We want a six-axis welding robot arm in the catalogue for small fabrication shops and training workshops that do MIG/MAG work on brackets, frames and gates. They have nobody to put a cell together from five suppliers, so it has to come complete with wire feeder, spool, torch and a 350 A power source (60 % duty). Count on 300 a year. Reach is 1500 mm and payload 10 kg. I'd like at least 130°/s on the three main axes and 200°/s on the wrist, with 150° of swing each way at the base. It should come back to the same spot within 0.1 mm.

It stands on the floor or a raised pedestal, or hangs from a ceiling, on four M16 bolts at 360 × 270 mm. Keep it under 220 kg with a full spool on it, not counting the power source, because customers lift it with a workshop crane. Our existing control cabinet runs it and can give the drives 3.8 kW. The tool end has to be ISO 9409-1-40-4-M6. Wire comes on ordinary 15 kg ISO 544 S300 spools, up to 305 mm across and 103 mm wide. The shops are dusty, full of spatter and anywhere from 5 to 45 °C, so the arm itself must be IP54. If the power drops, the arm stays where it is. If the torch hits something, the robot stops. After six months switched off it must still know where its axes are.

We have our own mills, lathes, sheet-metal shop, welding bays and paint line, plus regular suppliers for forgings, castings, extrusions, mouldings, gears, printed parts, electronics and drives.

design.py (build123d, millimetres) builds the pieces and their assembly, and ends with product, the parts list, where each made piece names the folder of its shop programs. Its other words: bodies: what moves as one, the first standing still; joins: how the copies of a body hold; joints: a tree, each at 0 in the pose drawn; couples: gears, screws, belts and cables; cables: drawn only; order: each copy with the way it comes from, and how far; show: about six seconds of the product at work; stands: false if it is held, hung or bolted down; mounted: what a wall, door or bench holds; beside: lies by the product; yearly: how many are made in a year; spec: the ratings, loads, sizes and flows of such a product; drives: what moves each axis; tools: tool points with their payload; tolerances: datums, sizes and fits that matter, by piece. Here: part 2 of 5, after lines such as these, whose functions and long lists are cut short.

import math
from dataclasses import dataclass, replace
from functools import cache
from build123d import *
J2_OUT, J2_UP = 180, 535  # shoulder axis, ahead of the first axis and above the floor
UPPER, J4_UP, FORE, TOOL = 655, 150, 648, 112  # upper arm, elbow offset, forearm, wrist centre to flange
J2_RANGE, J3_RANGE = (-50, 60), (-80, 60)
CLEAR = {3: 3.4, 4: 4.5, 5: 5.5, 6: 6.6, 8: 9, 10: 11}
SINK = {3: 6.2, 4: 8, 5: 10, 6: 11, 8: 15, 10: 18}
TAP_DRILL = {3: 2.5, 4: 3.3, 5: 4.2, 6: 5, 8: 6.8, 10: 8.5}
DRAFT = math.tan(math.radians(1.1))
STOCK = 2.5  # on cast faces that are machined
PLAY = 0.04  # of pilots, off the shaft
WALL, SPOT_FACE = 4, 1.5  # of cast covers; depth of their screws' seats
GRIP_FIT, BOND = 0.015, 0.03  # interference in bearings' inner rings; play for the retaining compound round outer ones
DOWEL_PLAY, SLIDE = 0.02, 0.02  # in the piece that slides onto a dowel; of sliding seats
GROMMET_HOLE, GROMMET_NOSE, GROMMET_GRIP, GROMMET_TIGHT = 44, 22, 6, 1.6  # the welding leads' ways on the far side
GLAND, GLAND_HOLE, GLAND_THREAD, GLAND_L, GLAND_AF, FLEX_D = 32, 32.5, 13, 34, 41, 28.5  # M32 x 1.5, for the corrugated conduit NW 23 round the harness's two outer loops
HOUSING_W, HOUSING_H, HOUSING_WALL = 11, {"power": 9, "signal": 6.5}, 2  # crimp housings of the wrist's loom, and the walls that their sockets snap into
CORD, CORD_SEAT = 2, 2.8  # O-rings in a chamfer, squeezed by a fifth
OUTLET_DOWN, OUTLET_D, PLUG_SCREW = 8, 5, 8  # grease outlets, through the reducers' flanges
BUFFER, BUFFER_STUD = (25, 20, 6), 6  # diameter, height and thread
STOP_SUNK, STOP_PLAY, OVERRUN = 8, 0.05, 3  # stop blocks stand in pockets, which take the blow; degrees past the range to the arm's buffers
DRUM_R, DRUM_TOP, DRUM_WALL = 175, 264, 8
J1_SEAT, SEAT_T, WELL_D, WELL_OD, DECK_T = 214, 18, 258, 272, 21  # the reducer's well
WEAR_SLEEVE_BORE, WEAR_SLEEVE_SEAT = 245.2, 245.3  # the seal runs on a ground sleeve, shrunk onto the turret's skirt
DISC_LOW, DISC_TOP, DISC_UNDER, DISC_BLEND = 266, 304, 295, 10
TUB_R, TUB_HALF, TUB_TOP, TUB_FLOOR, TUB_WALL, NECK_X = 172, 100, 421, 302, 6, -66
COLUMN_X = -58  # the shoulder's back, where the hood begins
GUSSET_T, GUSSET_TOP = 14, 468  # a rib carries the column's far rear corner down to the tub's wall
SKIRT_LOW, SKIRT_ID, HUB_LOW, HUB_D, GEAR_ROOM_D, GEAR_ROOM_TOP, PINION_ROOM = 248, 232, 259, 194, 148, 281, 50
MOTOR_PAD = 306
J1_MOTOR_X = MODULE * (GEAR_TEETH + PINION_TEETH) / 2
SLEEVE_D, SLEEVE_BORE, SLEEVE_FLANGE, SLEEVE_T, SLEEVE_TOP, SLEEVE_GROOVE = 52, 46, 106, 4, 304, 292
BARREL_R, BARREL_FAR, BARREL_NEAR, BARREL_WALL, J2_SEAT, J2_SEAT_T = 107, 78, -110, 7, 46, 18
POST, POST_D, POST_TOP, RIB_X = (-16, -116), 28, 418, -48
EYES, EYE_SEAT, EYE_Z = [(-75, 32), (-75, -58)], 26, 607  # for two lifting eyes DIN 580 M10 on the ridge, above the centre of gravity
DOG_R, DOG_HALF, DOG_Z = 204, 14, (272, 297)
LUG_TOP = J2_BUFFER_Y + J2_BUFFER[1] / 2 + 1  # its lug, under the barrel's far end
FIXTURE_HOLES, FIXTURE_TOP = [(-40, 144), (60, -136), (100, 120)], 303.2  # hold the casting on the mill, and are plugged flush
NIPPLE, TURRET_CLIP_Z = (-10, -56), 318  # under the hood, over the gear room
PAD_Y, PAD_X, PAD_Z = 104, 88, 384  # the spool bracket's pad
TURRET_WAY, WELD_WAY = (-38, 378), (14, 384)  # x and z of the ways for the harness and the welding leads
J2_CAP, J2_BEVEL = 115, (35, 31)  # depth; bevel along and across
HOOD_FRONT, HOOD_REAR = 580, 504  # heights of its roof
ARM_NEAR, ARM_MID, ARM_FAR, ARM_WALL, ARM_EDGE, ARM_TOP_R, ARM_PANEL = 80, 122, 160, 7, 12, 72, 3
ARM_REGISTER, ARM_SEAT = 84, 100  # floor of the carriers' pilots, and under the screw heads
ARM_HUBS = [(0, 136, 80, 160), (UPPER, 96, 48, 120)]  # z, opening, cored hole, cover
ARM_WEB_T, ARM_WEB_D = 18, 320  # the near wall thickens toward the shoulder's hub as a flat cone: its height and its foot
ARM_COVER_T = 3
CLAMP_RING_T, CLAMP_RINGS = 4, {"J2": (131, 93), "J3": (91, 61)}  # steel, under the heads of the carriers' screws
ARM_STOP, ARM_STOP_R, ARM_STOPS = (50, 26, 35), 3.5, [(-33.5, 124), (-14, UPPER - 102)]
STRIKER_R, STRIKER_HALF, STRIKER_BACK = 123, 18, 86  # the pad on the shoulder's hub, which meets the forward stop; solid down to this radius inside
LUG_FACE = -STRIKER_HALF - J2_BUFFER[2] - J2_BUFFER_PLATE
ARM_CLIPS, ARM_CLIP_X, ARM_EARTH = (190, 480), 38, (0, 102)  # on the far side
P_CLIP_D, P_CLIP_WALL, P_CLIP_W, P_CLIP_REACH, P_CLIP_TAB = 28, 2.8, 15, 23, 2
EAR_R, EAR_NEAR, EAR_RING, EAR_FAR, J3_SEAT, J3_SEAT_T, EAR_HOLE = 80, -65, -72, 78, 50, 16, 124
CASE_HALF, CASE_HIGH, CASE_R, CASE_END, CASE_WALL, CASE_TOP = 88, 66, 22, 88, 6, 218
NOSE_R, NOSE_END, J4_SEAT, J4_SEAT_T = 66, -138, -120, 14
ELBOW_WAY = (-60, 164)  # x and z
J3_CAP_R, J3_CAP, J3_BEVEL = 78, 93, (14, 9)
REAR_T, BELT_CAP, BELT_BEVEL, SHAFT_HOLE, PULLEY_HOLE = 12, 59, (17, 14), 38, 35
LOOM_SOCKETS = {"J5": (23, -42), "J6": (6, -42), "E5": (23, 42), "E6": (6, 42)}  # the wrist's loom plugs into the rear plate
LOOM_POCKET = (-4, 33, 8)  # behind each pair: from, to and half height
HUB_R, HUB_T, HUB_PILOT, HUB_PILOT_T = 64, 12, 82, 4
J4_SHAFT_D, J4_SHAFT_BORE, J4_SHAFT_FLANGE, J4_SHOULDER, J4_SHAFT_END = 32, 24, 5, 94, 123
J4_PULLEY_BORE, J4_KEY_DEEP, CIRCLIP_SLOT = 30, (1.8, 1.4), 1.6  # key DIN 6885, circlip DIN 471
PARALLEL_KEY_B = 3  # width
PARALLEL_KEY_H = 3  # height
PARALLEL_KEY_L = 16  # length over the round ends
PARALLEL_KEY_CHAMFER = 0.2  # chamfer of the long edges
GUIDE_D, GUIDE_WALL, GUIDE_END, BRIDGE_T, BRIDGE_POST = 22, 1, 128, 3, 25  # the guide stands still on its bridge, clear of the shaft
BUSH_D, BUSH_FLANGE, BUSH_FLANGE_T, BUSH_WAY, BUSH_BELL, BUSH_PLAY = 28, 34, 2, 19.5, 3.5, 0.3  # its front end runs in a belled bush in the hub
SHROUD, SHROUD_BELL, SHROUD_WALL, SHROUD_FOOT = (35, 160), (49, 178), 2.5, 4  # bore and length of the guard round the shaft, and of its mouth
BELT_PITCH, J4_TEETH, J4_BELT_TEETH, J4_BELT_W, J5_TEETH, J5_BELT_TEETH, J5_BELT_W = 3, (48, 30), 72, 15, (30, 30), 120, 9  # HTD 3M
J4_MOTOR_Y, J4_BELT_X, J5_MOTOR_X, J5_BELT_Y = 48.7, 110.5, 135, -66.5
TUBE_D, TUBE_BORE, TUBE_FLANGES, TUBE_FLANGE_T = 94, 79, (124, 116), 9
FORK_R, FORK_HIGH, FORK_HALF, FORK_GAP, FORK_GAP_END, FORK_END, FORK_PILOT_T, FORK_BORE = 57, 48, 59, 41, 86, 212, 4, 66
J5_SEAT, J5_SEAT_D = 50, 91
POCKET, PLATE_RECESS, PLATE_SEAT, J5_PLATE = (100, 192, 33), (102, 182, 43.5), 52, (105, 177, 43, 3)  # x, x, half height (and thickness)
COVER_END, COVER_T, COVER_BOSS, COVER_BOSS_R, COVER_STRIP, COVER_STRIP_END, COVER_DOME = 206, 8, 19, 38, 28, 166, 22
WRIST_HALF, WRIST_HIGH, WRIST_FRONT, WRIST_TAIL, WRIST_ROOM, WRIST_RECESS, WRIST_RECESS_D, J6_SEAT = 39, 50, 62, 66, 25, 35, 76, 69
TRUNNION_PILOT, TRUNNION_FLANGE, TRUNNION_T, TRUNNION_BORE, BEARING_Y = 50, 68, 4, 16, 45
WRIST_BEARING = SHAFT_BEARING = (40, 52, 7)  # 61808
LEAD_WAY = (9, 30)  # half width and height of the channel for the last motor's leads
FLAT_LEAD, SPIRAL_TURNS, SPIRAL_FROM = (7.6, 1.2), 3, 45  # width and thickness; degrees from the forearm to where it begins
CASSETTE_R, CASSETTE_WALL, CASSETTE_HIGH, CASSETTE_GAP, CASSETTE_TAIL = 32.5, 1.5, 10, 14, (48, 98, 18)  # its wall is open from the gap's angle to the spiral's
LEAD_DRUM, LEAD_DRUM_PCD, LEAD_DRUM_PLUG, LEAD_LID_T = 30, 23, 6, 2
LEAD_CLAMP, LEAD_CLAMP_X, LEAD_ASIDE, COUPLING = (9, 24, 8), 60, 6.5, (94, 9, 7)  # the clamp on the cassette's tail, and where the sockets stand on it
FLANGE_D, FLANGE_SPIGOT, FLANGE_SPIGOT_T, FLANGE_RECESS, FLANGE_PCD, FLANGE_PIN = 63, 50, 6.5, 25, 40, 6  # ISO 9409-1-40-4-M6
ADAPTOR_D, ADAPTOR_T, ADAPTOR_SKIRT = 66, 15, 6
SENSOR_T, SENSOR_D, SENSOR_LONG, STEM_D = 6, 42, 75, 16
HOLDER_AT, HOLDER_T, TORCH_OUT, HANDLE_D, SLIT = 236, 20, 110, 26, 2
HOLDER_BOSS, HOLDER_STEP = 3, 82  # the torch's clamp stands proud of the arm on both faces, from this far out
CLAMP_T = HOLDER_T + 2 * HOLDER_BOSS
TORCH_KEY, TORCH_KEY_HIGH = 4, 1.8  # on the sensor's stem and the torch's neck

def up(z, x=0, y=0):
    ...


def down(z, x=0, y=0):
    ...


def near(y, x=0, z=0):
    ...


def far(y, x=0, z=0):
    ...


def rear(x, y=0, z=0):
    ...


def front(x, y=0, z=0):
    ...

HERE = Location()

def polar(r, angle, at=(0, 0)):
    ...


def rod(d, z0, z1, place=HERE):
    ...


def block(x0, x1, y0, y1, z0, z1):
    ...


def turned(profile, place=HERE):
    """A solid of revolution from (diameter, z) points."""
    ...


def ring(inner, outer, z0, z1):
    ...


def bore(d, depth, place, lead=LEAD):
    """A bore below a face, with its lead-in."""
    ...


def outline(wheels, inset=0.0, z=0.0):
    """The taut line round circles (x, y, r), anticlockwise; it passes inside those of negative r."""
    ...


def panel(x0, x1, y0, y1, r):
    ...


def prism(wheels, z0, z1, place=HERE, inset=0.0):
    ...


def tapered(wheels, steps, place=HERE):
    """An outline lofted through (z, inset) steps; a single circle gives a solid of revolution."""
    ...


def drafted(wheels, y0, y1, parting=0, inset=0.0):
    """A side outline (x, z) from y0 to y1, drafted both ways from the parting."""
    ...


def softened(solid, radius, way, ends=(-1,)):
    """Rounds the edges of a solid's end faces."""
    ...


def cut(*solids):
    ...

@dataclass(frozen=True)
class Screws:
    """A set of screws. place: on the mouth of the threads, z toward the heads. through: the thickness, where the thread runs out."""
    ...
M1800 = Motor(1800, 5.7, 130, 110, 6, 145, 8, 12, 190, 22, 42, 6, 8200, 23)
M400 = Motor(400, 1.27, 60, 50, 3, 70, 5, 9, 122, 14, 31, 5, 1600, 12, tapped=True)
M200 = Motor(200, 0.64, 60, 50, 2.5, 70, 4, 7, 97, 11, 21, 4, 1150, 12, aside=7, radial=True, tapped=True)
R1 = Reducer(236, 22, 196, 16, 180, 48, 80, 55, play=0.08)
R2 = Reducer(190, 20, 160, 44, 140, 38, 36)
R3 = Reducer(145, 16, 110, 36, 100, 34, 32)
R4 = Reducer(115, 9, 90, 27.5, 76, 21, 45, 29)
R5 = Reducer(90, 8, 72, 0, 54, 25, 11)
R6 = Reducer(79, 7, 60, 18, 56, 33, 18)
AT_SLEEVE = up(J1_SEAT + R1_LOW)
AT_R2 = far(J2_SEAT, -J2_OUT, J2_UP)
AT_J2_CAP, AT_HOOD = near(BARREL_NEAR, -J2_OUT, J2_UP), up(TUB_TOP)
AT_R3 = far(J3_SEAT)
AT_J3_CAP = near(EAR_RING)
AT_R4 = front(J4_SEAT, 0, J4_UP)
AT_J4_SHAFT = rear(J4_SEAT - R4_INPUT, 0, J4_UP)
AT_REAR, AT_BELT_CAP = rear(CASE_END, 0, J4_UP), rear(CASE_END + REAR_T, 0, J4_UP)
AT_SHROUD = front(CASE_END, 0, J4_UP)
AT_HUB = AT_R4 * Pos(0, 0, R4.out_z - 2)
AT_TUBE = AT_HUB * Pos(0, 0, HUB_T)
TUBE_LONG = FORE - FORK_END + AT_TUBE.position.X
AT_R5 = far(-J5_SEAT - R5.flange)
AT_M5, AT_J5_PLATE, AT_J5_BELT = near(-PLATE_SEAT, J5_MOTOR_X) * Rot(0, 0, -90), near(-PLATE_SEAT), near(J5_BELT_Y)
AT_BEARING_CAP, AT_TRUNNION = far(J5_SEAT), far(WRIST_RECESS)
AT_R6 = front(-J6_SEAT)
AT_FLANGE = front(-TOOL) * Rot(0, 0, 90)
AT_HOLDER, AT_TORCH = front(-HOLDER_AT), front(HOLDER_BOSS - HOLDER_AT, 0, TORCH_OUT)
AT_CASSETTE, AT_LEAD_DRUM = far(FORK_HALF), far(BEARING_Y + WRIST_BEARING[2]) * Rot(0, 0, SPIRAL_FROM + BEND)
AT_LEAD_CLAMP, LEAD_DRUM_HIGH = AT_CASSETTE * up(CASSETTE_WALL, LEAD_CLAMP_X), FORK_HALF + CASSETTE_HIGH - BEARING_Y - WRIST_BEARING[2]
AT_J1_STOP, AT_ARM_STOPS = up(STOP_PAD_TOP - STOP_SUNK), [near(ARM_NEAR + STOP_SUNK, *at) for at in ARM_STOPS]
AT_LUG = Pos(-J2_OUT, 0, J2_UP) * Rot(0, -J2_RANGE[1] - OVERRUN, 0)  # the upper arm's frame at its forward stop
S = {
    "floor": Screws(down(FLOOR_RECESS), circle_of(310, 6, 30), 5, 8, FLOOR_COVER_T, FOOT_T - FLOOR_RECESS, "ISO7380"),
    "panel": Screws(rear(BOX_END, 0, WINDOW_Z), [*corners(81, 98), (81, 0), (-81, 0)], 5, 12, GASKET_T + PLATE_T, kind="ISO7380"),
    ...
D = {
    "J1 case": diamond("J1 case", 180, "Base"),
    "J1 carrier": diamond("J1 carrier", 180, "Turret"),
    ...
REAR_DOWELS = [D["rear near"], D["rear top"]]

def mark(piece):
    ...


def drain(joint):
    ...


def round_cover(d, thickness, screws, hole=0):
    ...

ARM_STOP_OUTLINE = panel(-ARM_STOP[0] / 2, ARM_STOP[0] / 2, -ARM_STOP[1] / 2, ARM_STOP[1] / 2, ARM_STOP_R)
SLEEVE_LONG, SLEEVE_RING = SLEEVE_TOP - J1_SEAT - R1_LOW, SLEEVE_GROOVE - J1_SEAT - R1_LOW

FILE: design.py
SLEEVE_OUTSIDE = [(SLEEVE_FLANGE, -SLEEVE_T), (SLEEVE_FLANGE, 0), (R1.input_d, 0), (R1.input_d, 2.5), (R1.input_d - 1, 3), (SLEEVE_D - 0.1, 3), (SLEEVE_D - 0.1, SLEEVE_LONG - 1.5), (SLEEVE_D - 1.5, SLEEVE_LONG)]
SLEEVE_O_RING = SLEEVE_D - 2 * CORD
SLEEVE_GROOVE_SIZE = (SLEEVE_O_RING + 0.8, 2.8)


def make_cable_sleeve():
    d, wide = SLEEVE_GROOVE_SIZE
    with BuildPart() as sleeve:
        add(turned([(SLEEVE_BORE + 2, -SLEEVE_T), *SLEEVE_OUTSIDE, (SLEEVE_BORE + 2, SLEEVE_LONG), (SLEEVE_BORE, SLEEVE_LONG - 1), (SLEEVE_BORE, 1 - SLEEVE_T)]))
        cut(turned([(d, -wide / 2), (SLEEVE_D, -wide / 2), (SLEEVE_D, wide / 2), (d, wide / 2)], up(SLEEVE_RING)))
        S["sleeve"].on(AT_SLEEVE).clear()
    return sleeve.part


# ================================================================ turret
def tub_rear(half=TUB_HALF, shift=0):
    x = shift + math.sqrt((TUB_R - 29.5) ** 2 - (half - 30) ** 2)
    return [(x, -half + 30, 30), (shift, 0, TUB_R), (x, half - 30, 30)]


TUB = [*tub_rear(), (NECK_X, 0, TUB_HALF)]
DROP = [(0, 0, BARREL_R), (-62, -157, -60), (57, -108, 50)]  # the barrel and its cap about the shoulder axis, with room for the motor's plug
COLUMN = [(-150, 400, 12), (COLUMN_X - 12, 400, 12), (COLUMN_X - 5, 604, 5), (-150, 530, 12)]  # its sloping face is square to the arm's buffer at the back stop
COLUMN_ROOM = [*COLUMN[:2], (COLUMN_X - 12, 570, 12), (-150, 520, 12)]
LUG = [(-86, -110, 5), (-60, -90, 3), (-88, LUG_FACE - 1, 3), (-STRIKER_R - 3, LUG_FACE - 1, 3), (-STRIKER_R - 3, -78, 3)]
POST_OUTLINE = [(*POST, POST_D / 2), (POST[0], 10 - TUB_HALF, POST_D / 2 + 1)]
SKIRT_CAST = WEAR_SLEEVE_SEAT + 2 * STOCK
MOTOR_PAD_OUTLINE = panel(-28, J1_MOTOR_X + 68, -68, 68, 22)


def about_j2(wheels):
    return [(x - J2_OUT, z + J2_UP, r) for x, z, r in wheels]


def disc_blend(wheels, radius):
    """The fillet round the foot of what stands on the disc; it runs out toward the disc's edge."""
    low = DISC_TOP - 1
    with BuildPart() as blend:
        add([rod(3 * DRUM_R, low - 4, low), prism(wheels, low, low + radius + 1, inset=0.2)])
        fillet([e for e in edges().filter_by_position(Axis.Z, low, low) if e.length < math.tau * DRUM_R], radius)
        add(turned([(0, low - 4), (2 * DRUM_R - 2, low - 4), (2 * DRUM_R - 42, low + 16), (0, low + 16)]), mode=Mode.INTERSECT)
    return blend.part


def column_gusset():
    """On the ledge between the column and the tub's far wall, flush with the column's back."""
    with BuildPart() as gusset:
        with BuildSketch(Plane.YZ):
            Polygon((BARREL_FAR - 4, TUB_TOP), (TUB_HALF - 1, TUB_TOP), (BARREL_FAR, GUSSET_TOP), (BARREL_FAR - 4, GUSSET_TOP), align=None)
        extrude(amount=-J2_OUT)
        add(drafted(panel(COLUMN_X - GUSSET_T, COLUMN_X, TUB_TOP - 10, GUSSET_TOP + 10, 3), 0, TUB_HALF), mode=Mode.INTERSECT)
    return gusset.part


@cache
def turret_skin():
    with BuildPart() as skin:
        with BuildSketch(Plane.XZ):  # the disc; rain and spatter run off it
            Polygon((0, DISC_LOW), (DRUM_R, DISC_LOW), (DRUM_R, DISC_TOP - 1), (TUB_HALF - 20, DISC_TOP + 1.5), (0, DISC_TOP + 1.5), align=None)
            fillet(vertices().sort_by_distance((DRUM_R, DISC_TOP))[0], 5)
        revolve(axis=Axis.Z)
        add(rod(SKIRT_CAST, SKIRT_LOW - STOCK, DISC_LOW + 1))
        add(prism(TUB, DISC_TOP - 6, TUB_TOP + 8) & drafted(panel(-300, 300, 200, TUB_TOP + STOCK + 2, 10), -200, 200))
        add(drafted(COLUMN, -TUB_HALF - 1, BARREL_FAR) & prism(TUB, 380, 700))
        add(column_gusset())
        add(prism(TUB, 400, 470) & drafted(panel(-200, -100, 380, 480, 10), -TUB_HALF - 1, BARREL_FAR))
        add(drafted(about_j2([(0, 0, BARREL_R + 1.5)]), -10, BARREL_FAR + STOCK))
        add(drafted(about_j2(DROP), BARREL_NEAR - STOCK, 0, inset=-2))
        add(drafted(about_j2(DROP), 0, 20, inset=-2))
        add(drafted(panel(EYES[0][0] - 17, COLUMN_X, EYE_Z - 40, EYE_Z + 3.5, 4), EYES[1][1] - 17, EYES[0][1] + 16))  # pad for the lifting eyes
        add(drafted(LUG, 0, LUG_TOP, inset=-DRAFT * LUG_TOP).moved(AT_LUG))
        add(drafted(panel(-DOG_R, -DRUM_R + 12, *DOG_Z, 3), -DOG_HALF, DOG_HALF))
        add(drafted(panel(-DRUM_R - 2.5, -DRUM_R + 12, DOG_Z[0] - 3, DOG_Z[1] + 3, 3), -2 * DOG_HALF, 2 * DOG_HALF))  # boss round the dog
        add(prism(POST_OUTLINE, DISC_TOP - 6, POST_TOP + 5) & drafted(panel(-100, 100, 200, POST_TOP + 2, 10), -200, 200))
        add([disc_blend(wheels, DISC_BLEND) for wheels in (TUB, POST_OUTLINE)])
        add(drafted(panel(RIB_X - 6, RIB_X + 6, DISC_TOP - 6, POST_TOP, 3), -TUB_HALF - 6, 10 - TUB_HALF, 10 - TUB_HALF))
        add(drafted(panel(PAD_X - 36, PAD_X + 36, PAD_Z - 20, PAD_Z + 20, 8), -PAD_Y, PAD_Y, inset=-DRAFT * PAD_Y) - block(0, 200, -90, 90, 300, 500))
    return skin.part


@cache
def turret_rooms():
    """The motor room with the neck and the barrel, and the hollows under the disc."""
    barrel = near(0, -J2_OUT, J2_UP)
    with BuildPart() as room:
        add(softened(prism(TUB, TUB_FLOOR, TUB_TOP - 8, inset=TUB_WALL), 4, Axis.Z, (0,)))
        add(prism([*tub_rear(), *panel(COLUMN_X + 6, 0, -TUB_HALF, TUB_HALF, 16)[2:]], TUB_TOP - 10, TUB_TOP + 30, inset=TUB_WALL))
        add((prism(COLUMN_ROOM, -BARREL_FAR + 8, TUB_HALF - 8, near(0), TUB_WALL + 1) & prism(TUB, 380, 700, inset=TUB_WALL)) - rod(2 * BARREL_R, -BARREL_FAR - 5, -14, barrel))
        add(prism(POST_OUTLINE, TUB_FLOOR, POST_TOP - TUB_WALL, inset=TUB_WALL))  # the post is cored out from inside to the tub's wall thickness
        add(prism(DROP, -13, -BARREL_NEAR + 30, barrel, BARREL_WALL))
        add(rod(2 * (BARREL_R - BARREL_WALL), -J2_SEAT + J2_SEAT_T, 0, barrel))
        add(turned([(0, -20), (R2.body - 2 * STOCK, -20), (R2.body - 2 * STOCK, STOCK), (R2.od - 1, STOCK), (R2.od - 1, 70), (0, 70)], AT_R2))
        cut(tapered(MOTOR_PAD_OUTLINE, [(TUB_FLOOR - 1, 0), (MOTOR_PAD + STOCK, 1)]))
        cut(*(rod(18, -22, 10, p) for p in S["hood"].places()), *(rod(18, -20, 10, p) for p in S["J2 cap"].places()))
        cut(*(prism(panel(-34, 34, -18, 18, 8), 0, 10, near(y, PAD_X, PAD_Z)) for y in (-TUB_HALF + TUB_WALL + 4, TUB_HALF)))
    with BuildPart() as under:
        for inner, outer, top in ((0, GEAR_ROOM_D - 2 * STOCK, GEAR_ROOM_TOP - STOCK), (HUB_D, SKIRT_ID, DISC_UNDER - 2), (SKIRT_CAST, 2 * DRUM_R - 14, DISC_UNDER)):
            add(softened(ring(inner, outer, SKIRT_LOW - 10, top), 4, Axis.Z))
        add(rod(HUB_D + 2, SKIRT_LOW - 10, HUB_LOW - STOCK))
        cut(*(rod(22, -24, 0, p) for p in S["J1 motor"].places() if p.position.X > J1_MOTOR_X))
        cut(prism(panel(-DRUM_R - 10, 20 - DRUM_R, -2 * DOG_HALF, 2 * DOG_HALF, 8), DISC_LOW, DISC_UNDER + 1))  # backs the dog
    return room.part, under.part


LIFTING = Screws(up(EYE_Z), EYES, 10, 17, 0)  # the robot hangs level from them with the upper arm upright and the elbow folded
FIXTURE = Screws(up(DISC_TOP), FIXTURE_HOLES, PLUG_SCREW, PLUG_SCREW, 0, DISC_TOP - DISC_UNDER)
GREASE_INLET, GREASE_WAY = Screws(up(MOTOR_PAD), [NIPPLE], 6, 6, 0), MOTOR_PAD - GEAR_ROOM_TOP


def make_turret():
    with BuildPart() as turret:
        add(turret_skin())
        cut(*turret_rooms())
        cut(turned([(0, 200), (300, 200), (300, DISC_LOW), (WEAR_SLEEVE_SEAT, DISC_LOW), (WEAR_SLEEVE_SEAT, SKIRT_LOW + 1), (WEAR_SLEEVE_SEAT - 2, SKIRT_LOW), (HUB_D + 6, SKIRT_LOW), (HUB_D + 6, HUB_LOW), (0, HUB_LOW)]))
        cut(bore(R1.out_d, J1_SEAT + R1.out_z - HUB_LOW, down(HUB_LOW)), rod(GEAR_ROOM_D, HUB_LOW, GEAR_ROOM_TOP), rod(PINION_ROOM, HUB_LOW - 5, MOTOR_PAD, up(0, J1_MOTOR_X)))
        cut(prism(MOTOR_PAD_OUTLINE, MOTOR_PAD, MOTOR_PAD + 5, inset=-0.5), bore(M1800.pilot, M1800.pilot_t + 1, up(MOTOR_PAD, J1_MOTOR_X), CORD_SEAT), bore(SLEEVE_D, 30, down(GEAR_ROOM_TOP), 1))
        cut(block(COLUMN_X + 1, 200, -TUB_HALF - 1, TUB_HALF + 1, TUB_TOP, TUB_TOP + 20))
        cut(block(-STRIKER_R - 16, -BARREL_R + 24, BARREL_FAR, LUG_TOP + 1, LUG_FACE, LUG_FACE + 10).moved(AT_LUG))
        cut(rod(2 * BARREL_R + 8, 0, LUG_TOP, far(BARREL_FAR, -J2_OUT, J2_UP)), rod(R2.od + 4, 0, 40, AT_R2), bore(R2.body, J2_SEAT_T + 1, AT_R2))
        cut(prism(DROP, 0, 10, AT_J2_CAP, -4))
        cut(rod(GLAND_HOLE, -10, 2, far(TUB_HALF, *TURRET_WAY)), rod(GROMMET_HOLE, -10, 2, far(TUB_HALF, *WELD_WAY)))
        cut(*(rod(EYE_SEAT, 0, 6, p) for p in LIFTING.places()), rod(TAP_DRILL[GREASE_INLET.d], -GREASE_WAY, 0, GREASE_INLET.places()[0]))
        for screws in (*(S[n] for n in ("J1 carrier", "J1 motor", "hood", "J2 case", "J2 cap", "J2 buffer", "bracket")), LIFTING, FIXTURE, GREASE_INLET):
            screws.tap()
        S["turret clip"].countersink()
        D["J1 carrier"].seat()
        D["J2 case"].seat()
        drain("J2")
        mark("Turret")
    return turret.part


# ================================================================ cast covers
def notches(screws, centre, depth):
    """For each screw: the notch that is cast for its head, and the boss round it inside."""
    out = []
    for x, y in screws.spots:
        way = math.degrees(math.atan2(y - centre(x, y)[1], x - centre(x, y)[0]))
        slot = lambda r: [(x, y, r), (*polar(30, way, (x, y)), r + 1)]
        rise = depth + 5 - screws.grip
        out.append((tapered(slot(5.8), [(screws.grip + SPOT_FACE, 0), (depth + 5, -1.5 * DRAFT * rise)]),
                    tapered(slot(7), [(-STOCK - 2, 0), (screws.grip - 8, -1.5 * DRAFT * screws.grip), (screws.grip - WALL, -3), (depth + 5, -3 - 1.5 * DRAFT * rise)])))
    return out


def cap_casting(wheels, depth, bevel, screws, centre=lambda x, y: (0, 0)):
    """Skin and room of a bevelled cap, its rim on z = 0."""
    knee, slots = depth - bevel[0], notches(screws, centre, depth)
    lean, slope = DRAFT * knee, (bevel[1] - DRAFT * knee) / bevel[0]
    thick = WALL * math.hypot(1, slope)
    with BuildPart() as room:
        add(softened(tapered(wheels, [(-STOCK - 1, WALL), (knee - 1.5, lean + WALL + 0.5), (depth - WALL, bevel[1] - slope * WALL + thick)]), 3, Axis.Z))
        cut(*(boss for _, boss in slots))
    with BuildPart() as cap:
        add(softened(tapered(wheels, [(-STOCK, -DRAFT * STOCK), (knee, lean), (depth, bevel[1])]), 3, Axis.Z))
        cut(*(notch for notch, _ in slots))
    return cap.part, room.part


def faced(casting, screws, sunk=SPOT_FACE):
    with BuildPart() as cover:
        add(casting[0])
        cut(casting[1])
        split(bisect_by=Plane.XY, keep=Keep.TOP)
        screws.clear(sunk)
    return cover.part


@cache
def shoulder_cap_casting():
    return cap_casting(DROP, J2_CAP, J2_BEVEL, S["J2 cap"].on(AT_J2_CAP), lambda x, y: (0, 0) if y > -100 else DROP[2][:2])


@cache
def elbow_cap_casting():
    return cap_casting([(0, 0, J3_CAP_R)], J3_CAP, J3_BEVEL, S["J3 cap"].on(AT_J3_CAP))


BELT_CAP_OUTLINE, AIR_INLET = panel(-36, 87, -58, 58, 30), Screws(up(BELT_CAP), [(-6, 24)], 6, 4, 0, WALL)


@cache
def belt_cap_casting():
    return cap_casting(BELT_CAP_OUTLINE, BELT_CAP, BELT_BEVEL, S["belt cap"].on(AT_BELT_CAP), lambda x, y: (x, 0))


def make_shoulder_cap():
    return faced(shoulder_cap_casting(), S["J2 cap"].on(AT_J2_CAP))


def make_elbow_cap():
    return faced(elbow_cap_casting(), S["J3 cap"].on(AT_J3_CAP))


def make_belt_cap():
    with BuildPart() as cap:
        add(faced(belt_cap_casting(), S["belt cap"].on(AT_BELT_CAP)))
        AIR_INLET.tap()
    return cap.part


def hood_body(inset, low):
    """Lofted up from the rim, under a roof that falls to the rear."""
    def rim(half, back, z):
        return outline([*tub_rear(half, -back), *panel(COLUMN_X + 2 + DRAFT * z, 0, -half, half, 18)[2:]], inset, z)

    body = Solid.make_loft([rim(TUB_HALF, 0, low), rim(TUB_HALF - 4, 1, 45), rim(64, 8, 170)], ruled=True)
    slope = (HOOD_FRONT - HOOD_REAR) / (TUB_R - COLUMN_X)
    roof = Plane((COLUMN_X, 0, HOOD_FRONT - TUB_TOP - inset * math.hypot(1, slope)), z_dir=(slope, 0, 1))
    body = body.split(roof, Keep.BOTTOM)
    top = max(body.faces(), key=lambda f: f.normal_at().dot(roof.z_dir))
    return body.fillet(12 - inset, top.edges())


@cache
def hood_casting():
    slots = notches(S["hood"].on(AT_HOOD), lambda x, y: (x, 0), 110)
    with BuildPart() as hood:
        add(hood_body(0, -STOCK))
        cut(*(notch for notch, _ in slots))
    return hood.part, hood_body(WALL, -STOCK - 1).cut(*(boss for _, boss in slots))


def make_motor_hood():
    return faced(hood_casting(), S["hood"].on(AT_HOOD))


# ================================================================ upper arm
def mirrored(wheels):
    return [(-x, z, r) for x, z, r in reversed(wheels)]


ARM_SIDE = [(665, 280, -600), (262, 575, -200)]
ARM_OUTLINE = [(0, 0, BARREL_R), *ARM_SIDE, (0, UPPER, ARM_TOP_R), *mirrored(ARM_SIDE)]
ARM_RECESS = [(0, 196, 48), (0, 496, 40)]

ARM_PADS = [*((ARM_CLIP_X - P_CLIP_REACH - 8, ARM_CLIP_X + 9, z) for z in ARM_CLIPS), (ARM_EARTH[0] - 10, ARM_EARTH[0] + 28, ARM_EARTH[1])]  # x, x and z, on the far side


def arm_body(inset):
    return softened(drafted(ARM_OUTLINE, ARM_NEAR + inset, ARM_FAR - inset, ARM_MID, inset), ARM_EDGE - inset, Axis.Y, (0, -1))


@cache
def arm_skin():
    with BuildPart() as skin:
        add(arm_body(0))
        for (z, _, _, cover), r in zip(ARM_HUBS, (BARREL_R, ARM_TOP_R)):
            add(drafted([(0, z, r + 0.3)], ARM_NEAR - STOCK, ARM_MID, ARM_MID))
            add(drafted([(0, z, cover / 2 + 1)], ARM_FAR - 10, ARM_FAR + STOCK, ARM_FAR - 10))
        for x, z in ARM_STOPS:
            add(drafted(panel(x - 30, x + 30, z - 17, z + 17, 5), ARM_NEAR - STOCK, ARM_NEAR + 5, ARM_NEAR + 5))
        add([drafted(panel(x0, x1, z - 9, z + 9, 4), ARM_FAR - 5, ARM_FAR + STOCK, ARM_FAR - 5) for x0, x1, z in ARM_PADS])
        add(drafted(panel(-STRIKER_R, -BARREL_R + 8, -STRIKER_HALF, STRIKER_HALF, 2), ARM_NEAR + 2, LUG_TOP, ARM_MID))
        cut(tapered(ARM_RECESS, [(-ARM_PANEL, 6), (1, -2)], near(ARM_NEAR)))
    return skin.part


@cache
def arm_room():
    with BuildPart() as room:
        add(arm_body(ARM_WALL))
        cut(tapered(ARM_RECESS, [(-ARM_PANEL - ARM_WALL, 3), (-ARM_WALL + 1, -5)], near(ARM_NEAR)))
        cut(turned([(0, 0), (ARM_WEB_D, 0), (ARM_HUBS[0][1], ARM_WEB_T), (0, ARM_WEB_T)], far(ARM_NEAR)))
        for z, opening, hole, cover in ARM_HUBS:
            cut(turned([(0, ARM_NEAR), (opening + 22, ARM_NEAR), (opening + 2, ARM_SEAT + 2), (0, ARM_SEAT + 2)], far(0, 0, z)))
            cut(turned([(0, ARM_FAR - 16), (cover - 2, ARM_FAR - 16), (cover + 6, ARM_FAR), (0, ARM_FAR)], far(0, 0, z)))
            add([rod(opening, ARM_SEAT + 2, ARM_FAR + 25, far(0, 0, z)), rod(hole, ARM_NEAR - 25, ARM_SEAT + 5, far(0, 0, z))])
        for place in AT_ARM_STOPS:  # solid round the stops' pockets and threads
            cut(prism(ARM_STOP_OUTLINE, -6, STOP_SUNK, place, -7), prism([(-8.5, 0, 10), (8.5, 0, 10)], -23, 0, place))
        cut(prism(panel(-STRIKER_R, -STRIKER_BACK, -STRIKER_HALF - 4, STRIKER_HALF + 4, 6), ARM_NEAR, ARM_FAR, far(0)))
        cut(*(rod(18, -17, 0, p) for name in ("arm clips", "arm earth") for p in S[name].places()))
    return room.part


def make_upper_arm():
    with BuildPart() as arm:
        add(arm_skin())
        cut(arm_room())
        cut(block(-200, 200, 0, ARM_NEAR, -200, 900), block(-200, 200, ARM_FAR, 200, -200, 900))
        for (z, opening, _, _), reducer in zip(ARM_HUBS, (R2, R3)):
            cut(bore(reducer.out_d, ARM_REGISTER - ARM_NEAR, near(ARM_NEAR, 0, z)), rod(opening - 3, ARM_SEAT, ARM_SEAT + 5, far(0, 0, z)))
        for joint in ("J2", "J3"):
            S[joint + " carrier"].clear()
            S[joint + " cover"].tap()
            S[joint + " stop"].tap()
            D[joint + " carrier"].seat()
        cut(*(prism(ARM_STOP_OUTLINE, 0, STOP_SUNK, place, -STOP_PLAY) for place in AT_ARM_STOPS))
        S["arm clips"].tap()
        S["arm earth"].tap()
        mark("Upper arm")
    return arm.part


def make_j2_clamp_ring():
    return round_cover(CLAMP_RINGS["J2"][0], CLAMP_RING_T, S["J2 carrier"], CLAMP_RINGS["J2"][1])


def make_j3_clamp_ring():
    return round_cover(CLAMP_RINGS["J3"][0], CLAMP_RING_T, S["J3 carrier"], CLAMP_RINGS["J3"][1])


def make_shoulder_cover():
    return round_cover(ARM_HUBS[0][3], ARM_COVER_T, S["J2 cover"], GLAND_HOLE)


def make_elbow_cover():
    return round_cover(ARM_HUBS[1][3], ARM_COVER_T, S["J3 cover"], GLAND_HOLE)


# ================================================================ elbow
CASE_CORNERS = panel(-CASE_HALF, CASE_HALF, -CASE_HIGH, CASE_HIGH, CASE_R)
CROWN = CASE_HIGH + 1.4 - 200  # top and bottom are crowned, for draft
CASE = [*CASE_CORNERS[:2], (0, CROWN, 200), *CASE_CORNERS[2:], (0, -CROWN, 200)]
EAR = [(0, 0, EAR_R + 1.5), (CASE_END - 16, 100, 12), (-90, 100, 12)]
FEEDER_PADS = sorted({x for x, _ in S["feeder"].spots})


def elbow_lug(way, limit, back, y0):
    """A lug whose face is square to a buffer of the arm's block, just beyond a limit. back: its root, in the arm's frame about the elbow's axis."""
    face, z = ARM_STOPS[1][0] + way * (ARM_STOP[0] / 2 + BUFFER[1]), ARM_STOPS[1][1] - UPPER
    wheels = [(face + 4 * way, z + 34, 4), (face + 4 * way, z - 11, 4), (face + 16 * way, z - 11, 4), (*back, 4)][::way]
    return drafted(wheels, y0, EAR_FAR - 1, inset=-DRAFT * (EAR_FAR - BUFFER[0] / 2)).rotate(Axis.Y, -limit - way * OVERRUN)


def case_body(inset, x0, x1):
    nose = turned([(0, x0), (2 * (NOSE_R - inset), x0), (2 * (NOSE_R - inset), J4_SEAT + 2 + inset), (2 * (108 - inset), -92 + inset), (2 * (108 - inset), x1), (0, x1)], rear(0, 0, J4_UP))
    return prism(CASE, x0 - 1, x1 + 1, rear(0, 0, J4_UP), inset - 0.3) & nose


@cache
def elbow_skin():
    with BuildPart() as skin:
        add(case_body(0, NOSE_END - 6, CASE_END + 6))
        add(softened(drafted(EAR, EAR_NEAR, EAR_FAR), 4, Axis.Y, (0,)))
        add(drafted([(0, 0, J3_CAP_R + 1.4)], EAR_RING - STOCK, EAR_NEAR + 8))
        add(drafted([(0, 0, EAR_R + 1.2)], EAR_FAR - 8, EAR_FAR + STOCK))
        add(elbow_lug(-1, J3_RANGE[0], (-108, -84), -45))  # the gusset under the nose
        add(elbow_lug(1, J3_RANGE[1], (70, -40), 0))  # behind the ear
        for x in FEEDER_PADS:
            add(drafted(panel(x - 13, x + 13, CASE_TOP - 12, CASE_TOP + STOCK + 1, 3), -64, 64))
    return skin.part


@cache
def elbow_room():
    with BuildPart() as room:
        add(case_body(CASE_WALL, J4_SEAT + J4_SEAT_T, CASE_END + 30))
        add(prism(EAR, -J3_SEAT + J3_SEAT_T, -EAR_NEAR - CASE_WALL, near(0), CASE_WALL + 1))
        add(rod(EAR_HOLE, -16, 30, AT_J3_CAP))
        for reducer, place, t in ((R3, AT_R3, J3_SEAT_T), (R4, AT_R4, J4_SEAT_T)):
            add(turned([(0, -t - 2), (reducer.body - 2 * STOCK, -t - 2), (reducer.body - 2 * STOCK, STOCK), (reducer.od - 2, STOCK), (reducer.od - 2, 55), (0, 55)], place))
        cut(*(prism([(0, 0, 8), (math.copysign(9, y), math.copysign(9, z), 10)], -20, 40, p) for p, (y, z) in zip(S["rear"].places(), S["rear"].spots)))
        cut(*(rod(12, -12, 40, dowel.place) for dowel in REAR_DOWELS))
        cut(*(rod(18, -15, 0, p) for p in S["feeder"].places()), *(rod(16, -16, -5, p) for p in S["J3 cap"].places()))
    return room.part


def make_elbow_housing():
    with BuildPart() as elbow:
        add(elbow_skin())
        cut(elbow_room())
        cut(block(NOSE_END - 20, NOSE_END, -100, 100, 60, 250), block(CASE_END, CASE_END + 20, -100, 100, 60, 250), block(-60, 80, -70, 70, CASE_TOP, 250))
        cut(rod(2 * EAR_R + 3, 0, 10, far(EAR_FAR)), rod(2 * EAR_R + 1, 0, 10, AT_J3_CAP))
        cut(rod(R3.od + 3, 0, 40, AT_R3), bore(R3.body, J3_SEAT_T + 1, AT_R3), rod(R4.od + 3, 0, 40, AT_R4), bore(R4.body, J4_SEAT_T + 1, AT_R4))
        cut(rod(GLAND_HOLE, -12, 2, far(CASE_HALF, *ELBOW_WAY)))
        for name in ("J3 case", "J3 cap", "J4 case", "rear", "feeder"):
            S[name].tap()
        for dowel in (D["J3 case"], D["J4 case"], *REAR_DOWELS):
            dowel.seat()
        drain("J3")
        mark("Elbow housing")
    return elbow.part


SLOT = 1  # each way, to tighten a belt


def slot(x, y, d):
    return [(x - SLOT, y, d / 2), (x + SLOT, y, d / 2)]


BEARING_SEAT = CASE_END + REAR_T - J4_SHOULDER + 0.5  # the outer ring floats in it


def kind_of(lead):
    return "signal" if lead[0] == "E" else "power"


def socket_hole(lead, x=0, y=0):
    half_w, half_h = HOUSING_W / 2 + 0.1, HOUSING_H[kind_of(lead)] / 2 + 0.1
    return panel(x - half_w, x + half_w, y - half_h, y + half_h, 1.1)


LOOM_POCKETS = [panel(*LOOM_POCKET[:2], y - LOOM_POCKET[2], y + LOOM_POCKET[2], 4.5) for y in sorted({y for _, y in LOOM_SOCKETS.values()})]


def make_rear_plate():
    motor = [(x + J4_MOTOR_Y, y) for x, y in S["J4 motor"].spots]
    with BuildPart() as plate:
        add(prism(CASE_CORNERS, 0, REAR_T))
        cut(bore(SHAFT_BEARING[1] + SLIDE, BEARING_SEAT, up(REAR_T), 0.5), rod(SHAFT_HOLE, 0, REAR_T))
        cut(*(prism(pocket, 0, REAR_T - HOUSING_WALL) for pocket in LOOM_POCKETS), *(prism(socket_hole(lead, *at), 0, REAR_T) for lead, at in LOOM_SOCKETS.items()))
        cut(prism(slot(J4_MOTOR_Y, 0, M400.pilot + 0.2), 0, M400.pilot_t + 0.5), rod(PULLEY_HOLE, 0, REAR_T, up(0, J4_MOTOR_Y)))
        cut(*(prism(slot(*at, CLEAR[5]), 0, REAR_T) for at in motor), *(prism(slot(*at, SINK[5]), S["J4 motor"].grip, REAR_T) for at in motor))
        S["rear"].on(AT_REAR).clear(sunk=REAR_T)
        for name in ("belt cap", "bridge", "shroud"):
            S[name].on(AT_REAR).tap()
        for dowel in REAR_DOWELS:
            dowel.on(AT_REAR).clear()
    return plate.part


J4_SHAFT_LONG, J4_SEAT_FROM, J4_KEY_AT = (x - AT_J4_SHAFT.position.X for x in (J4_SHAFT_END, J4_SHOULDER, J4_BELT_X - 4))
J4_PULLEY_SEAT, J4_GROOVE = J4_PULLEY_BORE - SLIDE, J4_BELT_X + J4_BELT_W / 2 + 0.7 - AT_J4_SHAFT.position.X
J4_SHAFT_OUTSIDE = [(R4.bore - 1, -3), (R4.bore - PLAY, -2.5), (R4.bore - PLAY, 0), (R4.input_d, 0), (R4.input_d, J4_SHAFT_FLANGE), (J4_SHAFT_D, J4_SHAFT_FLANGE),
                    (J4_SHAFT_D, J4_SEAT_FROM), (J4_PULLEY_SEAT, J4_SEAT_FROM), (J4_PULLEY_SEAT, J4_SHAFT_LONG - 0.5), (J4_PULLEY_SEAT - 1, J4_SHAFT_LONG)]
AT_KEY = rear(J4_PULLEY_BORE / 2 - J4_KEY_DEEP[0], 0, J4_KEY_AT) * Rot(0, 0, 90)


def make_parallel_key_key():
    with BuildPart() as key:
        with BuildSketch():
            SlotOverall(PARALLEL_KEY_L, PARALLEL_KEY_B)
        extrude(amount=PARALLEL_KEY_H)
        chamfer(key.faces().sort_by(Axis.Z)[0].edges() + key.faces().sort_by(Axis.Z)[-1].edges(), PARALLEL_KEY_CHAMFER)
    return key.part


def make_drive_shaft():
    with BuildPart() as shaft:
        add(turned([(J4_SHAFT_BORE, -3), *J4_SHAFT_OUTSIDE, (J4_SHAFT_BORE, J4_SHAFT_LONG)]))
        with BuildSketch(Plane(AT_KEY)):
            SlotOverall(PARALLEL_KEY_L, PARALLEL_KEY_B)
        extrude(amount=PARALLEL_KEY_H, mode=Mode.SUBTRACT)
        cut(ring(EXTERNAL_CIRCLIP_GROOVE, J4_SHAFT_D, J4_GROOVE, J4_GROOVE + CIRCLIP_SLOT))
        S["J4 shaft"].on(AT_J4_SHAFT).clear()
    return shaft.part


def make_shaft_guard():  # keeps the cables off the turning shaft; open where the motor stands beside it
    (d, long), (bell, end), wall, screws = SHROUD, SHROUD_BELL, 2 * SHROUD_WALL, S["shroud"].on(AT_SHROUD)
    flare = long + (bell - d) / 2
    with BuildPart() as guard:
        add(prism([(0, 0, d / 2 + wall), *((x, y, 6) for x, y in reversed(screws.spots))], 0, SHROUD_FOOT))
        cut(rod(d, 0, SHROUD_FOOT))
        add(turned([(d, 0), (d + wall, 0), (d + wall, long - 1), (bell + wall, flare - 1), (bell + wall, end), (bell, end), (bell, flare), (d, long)]))
        cut(block(-d, M400.side / 2 + 2 * SLOT + 2 - J4_MOTOR_Y, -d, d, 0, M400.long + 4))
        screws.clear()
    return guard.part


def make_guide_bridge():  # the guide is welded into it
    screws = S["bridge"]
    with BuildPart() as bridge:
        with BuildSketch():
            add(Face(outline([(0, 0, GUIDE_D / 2 + 5), *((x, y, 6) for x, y in screws.spots)])))
            Circle(GUIDE_D / 2 + 0.05, mode=Mode.SUBTRACT)
            with Locations(*screws.spots):
                Circle(CLEAR[screws.d] / 2, mode=Mode.SUBTRACT)
        extrude(amount=BRIDGE_T)
    return bridge.part


HUB_OUTSIDE = [(2 * HUB_R - 1, 0), (2 * HUB_R, 0.5), (2 * HUB_R, HUB_T - 0.5), (2 * HUB_R - 1, HUB_T), (HUB_PILOT - PLAY, HUB_T), (HUB_PILOT - PLAY, HUB_T + HUB_PILOT_T - 0.5), (HUB_PILOT - 1, HUB_T + HUB_PILOT_T)]
BUSH_LONG = HUB_T + HUB_PILOT_T - 2
BUSH_SEAT, AT_BUSH = BUSH_LONG - BUSH_BELL - 1, AT_HUB * up(2)
GUIDE_LONG, GUIDE_BORE = GUIDE_END - AT_BUSH.position.X + BUSH_SEAT - 1.5, GUIDE_D - 2 * GUIDE_WALL
BUSH_OUTSIDE = [(BUSH_FLANGE - 0.5, 0), (BUSH_FLANGE - 0.5, BUSH_FLANGE_T - 0.1), (BUSH_D - 0.1, BUSH_FLANGE_T - 0.1), (BUSH_D - 0.1, BUSH_LONG)]
BUSH_INSIDE = [(GUIDE_D + 3, 0), (GUIDE_D + BUSH_PLAY, 1.5), (GUIDE_D + BUSH_PLAY, BUSH_SEAT), (BUSH_WAY, BUSH_SEAT)]


def make_forearm_hub():
    with BuildPart() as hub:
        add(turned([(0, 0), *HUB_OUTSIDE, (0, HUB_T + HUB_PILOT_T)]))
        cut(bore(R4.out_d, 2, down(0), 0.5), rod(BUSH_FLANGE, 2, 2 + BUSH_FLANGE_T), bore(BUSH_D, BUSH_LONG, down(2 + BUSH_FLANGE_T), 0.5))
        S["hub"].on(AT_HUB).clear()
        S["tube"].on(AT_HUB).tap()
        D["hub"].on(AT_HUB).seat()
        D["tube"].on(AT_HUB).seat()
        mark("Forearm hub")
    return hub.part


def make_guide_bush():  # its flange lies between the hub and the reducer
    with BuildPart() as bush:
        with BuildSketch(Plane.XZ):
            Polygon(*[(d / 2, z) for d, z in [*BUSH_OUTSIDE, (BUSH_WAY, BUSH_LONG), *reversed(BUSH_INSIDE)]], align=None)
            fillet(vertices().sort_by_distance((BUSH_WAY / 2, BUSH_LONG))[0], BUSH_BELL)
        revolve(axis=Axis.Z)
    return bush.part


def make_cable_guide():
    with BuildPart() as guide:
        with BuildSketch():
            Circle(GUIDE_D / 2)
            Circle(GUIDE_D / 2 - GUIDE_WALL, mode=Mode.SUBTRACT)
        extrude(amount=GUIDE_LONG)
    return guide.part


# ================================================================ forearm and wrist
def make_forearm_tube():
    (big, small), t, long = TUBE_FLANGES, TUBE_FLANGE_T, TUBE_LONG
    with BuildPart() as tube:
        add(turned([(TUBE_BORE, 0), (big, 0), (big, t), (TUBE_D, t), (TUBE_D, long - t), (small, long - t), (small, long), (TUBE_BORE, long)]))
        cut(bore(HUB_PILOT, HUB_PILOT_T + 1, down(0), 0.5), bore(HUB_PILOT, HUB_PILOT_T + 1, up(long), 0.5))
        S["tube"].on(AT_TUBE).clear()
        S["fork"].on(Pos(FORE, 0, -J4_UP) * AT_TUBE).clear()
        D["tube"].on(AT_TUBE).clear(t)
        D["fork"].on(Pos(FORE, 0, -J4_UP) * AT_TUBE).clear(t)
    return tube.part


def fork_outline(end, r=FORK_R, high=FORK_HIGH, corner=8):
    waist = 1.02 * math.sqrt((r + 30) ** 2 - (high + 30) ** 2)
    return [(0, 0, r), (waist, -high - 30, -30), *panel(0, end, -high, high, corner)[:2], (waist, high + 30, -30)]


@cache
def fork_skin():
    r = TUBE_FLANGES[1] / 2
    with BuildPart() as skin:
        add(drafted(fork_outline(FORK_END + 14), -FORK_HALF - STOCK, FORK_HALF + STOCK, inset=-DRAFT * FORK_HALF))
        add(turned([(0, 150), (2 * FORK_HIGH - 4, 150), (2 * r, FORK_END - 14), (2 * r, FORK_END + 14), (0, FORK_END + 14)], rear(0)))
    return skin.part


@cache
def fork_room():
    x0, x1, half = POCKET
    with BuildPart() as room:
        add(prism(panel(-90, FORK_GAP_END, -FORK_GAP, FORK_GAP, 6), -90, 90))
        add([rod(R5.body - 2 * STOCK, -85, 85, far(0)), prism(panel(x0, x1, -half, half, 3), -85, 85, far(0)), rod(FORK_BORE, x1 - 10, FORK_END + 40, rear(0))])
        add(softened(prism(panel(FORK_GAP_END + 6, x1, -FORK_HIGH + 6, FORK_HIGH - 6, 10), -FORK_GAP, FORK_GAP, far(0)), 4, Axis.Y, (0, -1)))
    return room.part


def make_wrist_fork():
    x0, x1, half = PLATE_RECESS
    with BuildPart() as fork:
        add(fork_skin())
        cut(fork_room())
        cut(block(-100, 300, FORK_HALF, 100, -100, 100), block(-100, 300, -FORK_HALF, -100, -100, 100))
        cut(turned([(0, FORK_PILOT_T), (HUB_PILOT - 1, FORK_PILOT_T), (HUB_PILOT - PLAY, FORK_PILOT_T - 0.5), (HUB_PILOT - PLAY, 0), (200, 0), (200, 30), (0, 30)], rear(FORK_END)))
        for place in (near(-J5_SEAT), far(J5_SEAT)):
            cut(rod(J5_SEAT_D, 0, 20, place), bore(R5.body, J5_SEAT - FORK_GAP + 1, place, 0.5))
        cut(prism(panel(x0, x1, -half, half, 4.5), 0, 20, AT_J5_PLATE))
        for name in ("fork", "J5 case", "bearing cap", "J5 plate", "cassette", "lead clamp", "near cover", "far cover"):
            S[name].tap()
        D["fork"].seat()
        D["J5 case"].seat()
        mark("Wrist fork")
    return fork.part


COVER_OUTLINE = fork_outline(COVER_END, FORK_R - 0.5, FORK_HIGH - 0.5, 5)


@cache
def fork_cover_casting():
    def relief(inset, low, wall):
        """The raised strip over the belt, and the round boss on the wrist's axis."""
        strip, boss = fork_outline(COVER_STRIP_END, COVER_BOSS_R + 2, COVER_STRIP + 2, 20), [(0, 0, COVER_BOSS_R + 3)]
        return [softened(tapered(wheels, [(low, inset), (top - wall, inset + 0.45 * (top - wall - low))]), r - inset, Axis.Z) for wheels, top, r in ((strip, COVER_BOSS, 7), (boss, COVER_DOME, 6))]

    with BuildPart() as room:
        add(tapered(fork_outline(186, FORK_R - 0.5, FORK_HIGH - 0.5, 14), [(-STOCK - 1, 3.8), (COVER_T - WALL, 4.2)]))
        cut(*(tapered([(x, y, 5.5)], [(-STOCK - 2, 0), (COVER_T, -0.4)]) for x, y in S["near cover"].spots))
        add(relief(2.4, COVER_T - WALL - 1, WALL))
    with BuildPart() as cover:
        add(softened(tapered(COVER_OUTLINE, [(-STOCK, 0), (COVER_T, 0.3)]), 2, Axis.Z))
        add(relief(0, COVER_T - 1, 0))
    return cover.part, room.part


def make_fork_cover():
    return faced(fork_cover_casting(), S["near cover"].on(near(-FORK_HALF)), COVER_T)


def make_motor_plate():
    x0, x1, half, t = J5_PLATE
    with BuildPart() as plate:
        add(prism(panel(x0, x1, -half, half, 5), 0, t))
        cut(rod(M200.pilot + 0.3, 0, t, up(0, J5_MOTOR_X)), *(prism(slot(x, y, CLEAR[4]), 0, t) for x, y in S["J5 plate"].spots))
        S["J5 motor"].on(AT_J5_PLATE).clear()
    return plate.part


WRIST_OUTLINE = [(-WRIST_FRONT + 5, -WRIST_HIGH + 5, 5), (WRIST_TAIL - 12, -WRIST_HIGH + 12, 12), (WRIST_TAIL - 12, WRIST_HIGH - 12, 12), (-WRIST_FRONT + 5, WRIST_HIGH - 5, 5)]
OUTPUT_Y = AT_R5.position.Y + R5.out_z


@cache
def wrist_skin():
    with BuildPart() as skin:
        add(softened(drafted(WRIST_OUTLINE, -WRIST_HALF, WRIST_HALF), 3, Axis.Y, (0, -1)))
        add(rod(2 * WRIST_HALF - 0.5, 50, J6_SEAT + 6, front(0)))
    return skin.part


@cache
def wrist_room():
    with BuildPart() as room:
        add(prism(panel(-50, WRIST_TAIL - 6, -WRIST_HIGH + 6, WRIST_HIGH - 6, 8), -WRIST_ROOM + 1.5, WRIST_ROOM - 1.5, far(0)))
        add([rod(R6.body - 2 * STOCK, 44, J6_SEAT + 30, front(0)), rod(TRUNNION_PILOT - 2 * STOCK, 0, WRIST_HALF + 22, far(0))])
        add(softened(prism(panel(-50, WRIST_TAIL - 6, -WRIST_HIGH + 6, WRIST_HIGH - 6, 8), -WRIST_HALF + 6, WRIST_HALF - 6, far(0)), 3, Axis.Y, (0, -1)) - rod(WRIST_RECESS_D + 6, -50, 50, far(0)))
        add(prism(panel(0, LEAD_WAY[1], -LEAD_WAY[0], LEAD_WAY[0], 2), -46, 46, rear(0)))
    return room.part


def make_wrist_body():
    with BuildPart() as body:
        add(wrist_skin())
        cut(wrist_room())
        cut(rod(100, 0, 20, AT_R6), bore(R6.body, R6.depth + 7, AT_R6, 0.5))
        cut(rod(WRIST_RECESS_D, 0, 10, near(-WRIST_RECESS)), bore(R5.out_d, WRIST_RECESS + OUTPUT_Y, near(-WRIST_RECESS), 0.5))
        cut(rod(WRIST_RECESS_D, 0, 10, AT_TRUNNION), bore(TRUNNION_PILOT, 14, AT_TRUNNION, 0.5), rod(TRUNNION_PILOT - 1, -WRIST_ROOM, 0, far(0)))
        S["J5 output"].clear()
        S["trunnion"].tap()
        S["J6 case"].tap()
        D["J5 output"].seat()
        D["J6 case"].seat()
        mark("Wrist body")
    return body.part


JOURNAL = BEARING_Y - WRIST_RECESS
TRUNNION_OUTSIDE = [(TRUNNION_PILOT - 1, -4), (TRUNNION_PILOT - PLAY, -3.5), (TRUNNION_PILOT - PLAY, 0), (TRUNNION_FLANGE, 0), (TRUNNION_FLANGE, TRUNNION_T), (WRIST_BEARING[0] + 3, TRUNNION_T),
                    (WRIST_BEARING[0] + 3, JOURNAL), (WRIST_BEARING[0] + GRIP_FIT, JOURNAL), (WRIST_BEARING[0] + GRIP_FIT, JOURNAL + WRIST_BEARING[2] - 0.5), (WRIST_BEARING[0] - 1, JOURNAL + WRIST_BEARING[2])]


def make_trunnion():
    end = TRUNNION_OUTSIDE[-1][1]
    with BuildPart() as trunnion:
        add(turned([(TRUNNION_BORE + 8, -4), *TRUNNION_OUTSIDE, (TRUNNION_BORE + 1, end), (TRUNNION_BORE, end - 0.5), (TRUNNION_BORE, 0)]))
        S["trunnion"].on(AT_TRUNNION).clear()
        S["lead drum"].on(AT_TRUNNION).tap()
    return trunnion.part


def sector(r, a, b, z0, z1):
    return Solid.make_cylinder(r, z1 - z0, Plane.XY.offset(z0), b - a).rotate(Axis.Z, a)


COUPLINGS = {lead: front(COUPLING[0], side * COUPLING[1], COUPLING[2]) for lead, side in (("J6", 1), ("E6", -1))}


def make_lead_cassette():  # stands on the fork, centred in the bearing cap
    wall, outer, (x0, x1, half) = CASSETTE_WALL, CASSETTE_R + CASSETTE_WALL, CASSETTE_TAIL
    with BuildPart() as cassette:
        add([rod(2 * outer, 0, CASSETTE_HIGH), rod(WRIST_BEARING[1] - 3.4, -4, 0), block(0, x0 + 1, -11, 11, 0, wall), prism(panel(x0, x1, -half, half, 4), 0, wall)])
        cut(rod(2 * CASSETTE_R, wall, CASSETTE_HIGH), sector(outer + 1, CASSETTE_GAP, SPIRAL_FROM, wall, CASSETTE_HIGH))
        cut(rod(LEAD_DRUM + 1.4, 0, wall), rod(WRIST_BEARING[1] - 7, -4, 0))
        add(block(CASSETTE_R, outer, -15, 1, 0, CASSETTE_HIGH).rotate(Axis.Z, SPIRAL_FROM))  # leads the pair in on a tangent
        add(block(COUPLING[0], COUPLING[0] + HOUSING_WALL, -half + 0.5, half - 0.5, 0, 2 * COUPLING[2] - 1))
        cut(*(prism(socket_hole(lead), -HOUSING_WALL, 0, place, -0.1) for lead, place in COUPLINGS.items()))
        for name in ("cassette", "lead clamp"):
            replace(S[name], grip=wall).on(AT_CASSETTE).clear()
    return cassette.part


SPIRAL_R = (CASSETTE_R - FLAT_LEAD[1], LEAD_DRUM / 2 + FLAT_LEAD[1])  # of the pair's middle


def make_lead_drum():  # the leads leave its rim round a nose, and go down its bore
    floor, nose = FORK_HALF + CASSETTE_WALL - AT_LEAD_DRUM.position.Y, SPIRAL_R[1] / 2
    with BuildPart() as drum:
        add(ring(TRUNNION_BORE, LEAD_DRUM, 0, LEAD_DRUM_HIGH))
        cut(sector(LEAD_DRUM, 0, 95, floor, LEAD_DRUM_HIGH) - rod(2 * (nose - FLAT_LEAD[1]) - 0.2, floor, LEAD_DRUM_HIGH, up(0, nose)))
        S["lead drum"].on(AT_LEAD_DRUM).clear()
    return drum.part


def make_lead_lid():  # turns with the drum, and keeps the spiral in its cassette
    return round_cover(2 * CASSETTE_R - 1.5, LEAD_LID_T, S["lead drum"])


CAP_NOSE, CAP_FLOOR = -6.5, BEARING_Y + WRIST_BEARING[2] + 0.3 - J5_SEAT  # the bearing is bonded where the trunnion sets it
CAP_OUTSIDE = [(R5.body - 1, CAP_NOSE), (R5.body - PLAY, CAP_NOSE + 0.5), (R5.body - PLAY, 0), (R5.od, 0), (R5.od, R5.flange)]


def make_bearing_cap():
    with BuildPart() as cap:
        add(turned([(WRIST_BEARING[1] - 3, CAP_NOSE), *CAP_OUTSIDE, (WRIST_BEARING[1] - 3, R5.flange)]))
        cut(bore(WRIST_BEARING[1] + BOND, CAP_FLOOR - CAP_NOSE, down(CAP_NOSE), 0.5))
        S["bearing cap"].on(AT_BEARING_CAP).clear()
    return cap.part


FLANGE_T = TOOL - J6_SEAT - R6.out_z + 2
FLANGE_OUTSIDE = [(FLANGE_D, -FLANGE_T), (FLANGE_D, -FLANGE_SPIGOT_T), (FLANGE_SPIGOT - SLIDE, -FLANGE_SPIGOT_T), (FLANGE_SPIGOT - SLIDE, -0.5), (FLANGE_SPIGOT - 1, 0)]
FLANGE_PIN_L = 20  # it stands out of both faces, and clocks the flange to the reducer and the tool to the flange


def make_tool_flange():  # ISO 9409-1-40-4-M6, face on z = 0
    with BuildPart() as flange:
        add(turned([(0, -FLANGE_T), *FLANGE_OUTSIDE, (0, 0)]))
        cut(bore(R6.out_d, 2, down(-FLANGE_T), 0.5), bore(FLANGE_RECESS, FLANGE_T, HERE, 0.5), rod(FLANGE_PIN, -FLANGE_T, 0, up(0, FLANGE_PCD / 2)))
        S["flange"].on(AT_FLANGE).clear(sunk=FLANGE_T)
        S["adaptor"].on(AT_FLANGE).tap()
        mark("Tool flange")
    return flange.part


ADAPTOR_OUTSIDE = [(ADAPTOR_D, -ADAPTOR_SKIRT), (ADAPTOR_D, ADAPTOR_T - 0.5), (ADAPTOR_D - 1, ADAPTOR_T)]
ADAPTOR_PIN, SENSOR_PILOT = 7, 20


def make_sensor_adaptor():
    with BuildPart() as adaptor:
        add(turned([(0, -ADAPTOR_SKIRT), *ADAPTOR_OUTSIDE, (0, ADAPTOR_T)]))
        cut(bore(FLANGE_SPIGOT + SLIDE, ADAPTOR_SKIRT, down(-ADAPTOR_SKIRT), 0.5), bore(SENSOR_PILOT, 3, up(ADAPTOR_T), 0.5), rod(FLANGE_PIN + 0.05, 0, ADAPTOR_PIN, up(0, FLANGE_PCD / 2)))
        S["adaptor"].on(AT_FLANGE).clear(sunk=ADAPTOR_T)
        SENSOR_THREADS.tap()
        D["sensor"].on(AT_FLANGE).seat()
    return adaptor.part

SENSOR_THREADS = S["sensor"].on(AT_FLANGE)
HOLDER_OUTLINE = [(-6, -17, 4), (6, -17, 4), (0, 0, 16), (19, 22, -11), (19, TORCH_OUT - 27, -11), (0, TORCH_OUT, 20), (6, TORCH_OUT + 23, 4), (-6, TORCH_OUT + 23, 4),
                  (0, TORCH_OUT, 20), (-19, TORCH_OUT - 27, -11), (-19, 22, -11), (0, 0, 16)]


def torch_key(d, y, z0, z1, play=0.0):
    """The key on a clamped round, toward +x, or the keyway for it."""
    return block(0, d / 2 + TORCH_KEY_HIGH - 0.3 * (play == 0), y - (TORCH_KEY + play) / 2, y + (TORCH_KEY + play) / 2, z0, z1)


def make_torch_holder():
    low, high = -HOLDER_BOSS, HOLDER_T + HOLDER_BOSS
    with BuildPart() as holder:
        add(prism(HOLDER_OUTLINE, low, high))
        cut(block(-30, 30, -30, HOLDER_STEP, low, 0), block(-30, 30, -30, HOLDER_STEP, HOLDER_T, high))
        cut(bore(STEM_D, HOLDER_T, down(0), 0.5), bore(HANDLE_D, CLAMP_T, down(low, 0, TORCH_OUT), 0.5))
        cut(torch_key(STEM_D, 0, 0, HOLDER_T, SLIDE), torch_key(HANDLE_D, TORCH_OUT, low, high, SLIDE))
        cut(block(-SLIT / 2, SLIT / 2, -30, 0, 0, HOLDER_T), block(-SLIT / 2, SLIT / 2, TORCH_OUT, TORCH_OUT + 40, low, high))
        S["pinch"].on(AT_HOLDER).clear(sunk=10)
        replace(S["pinch"], through=16).on(AT_HOLDER).tap()
    return holder.part
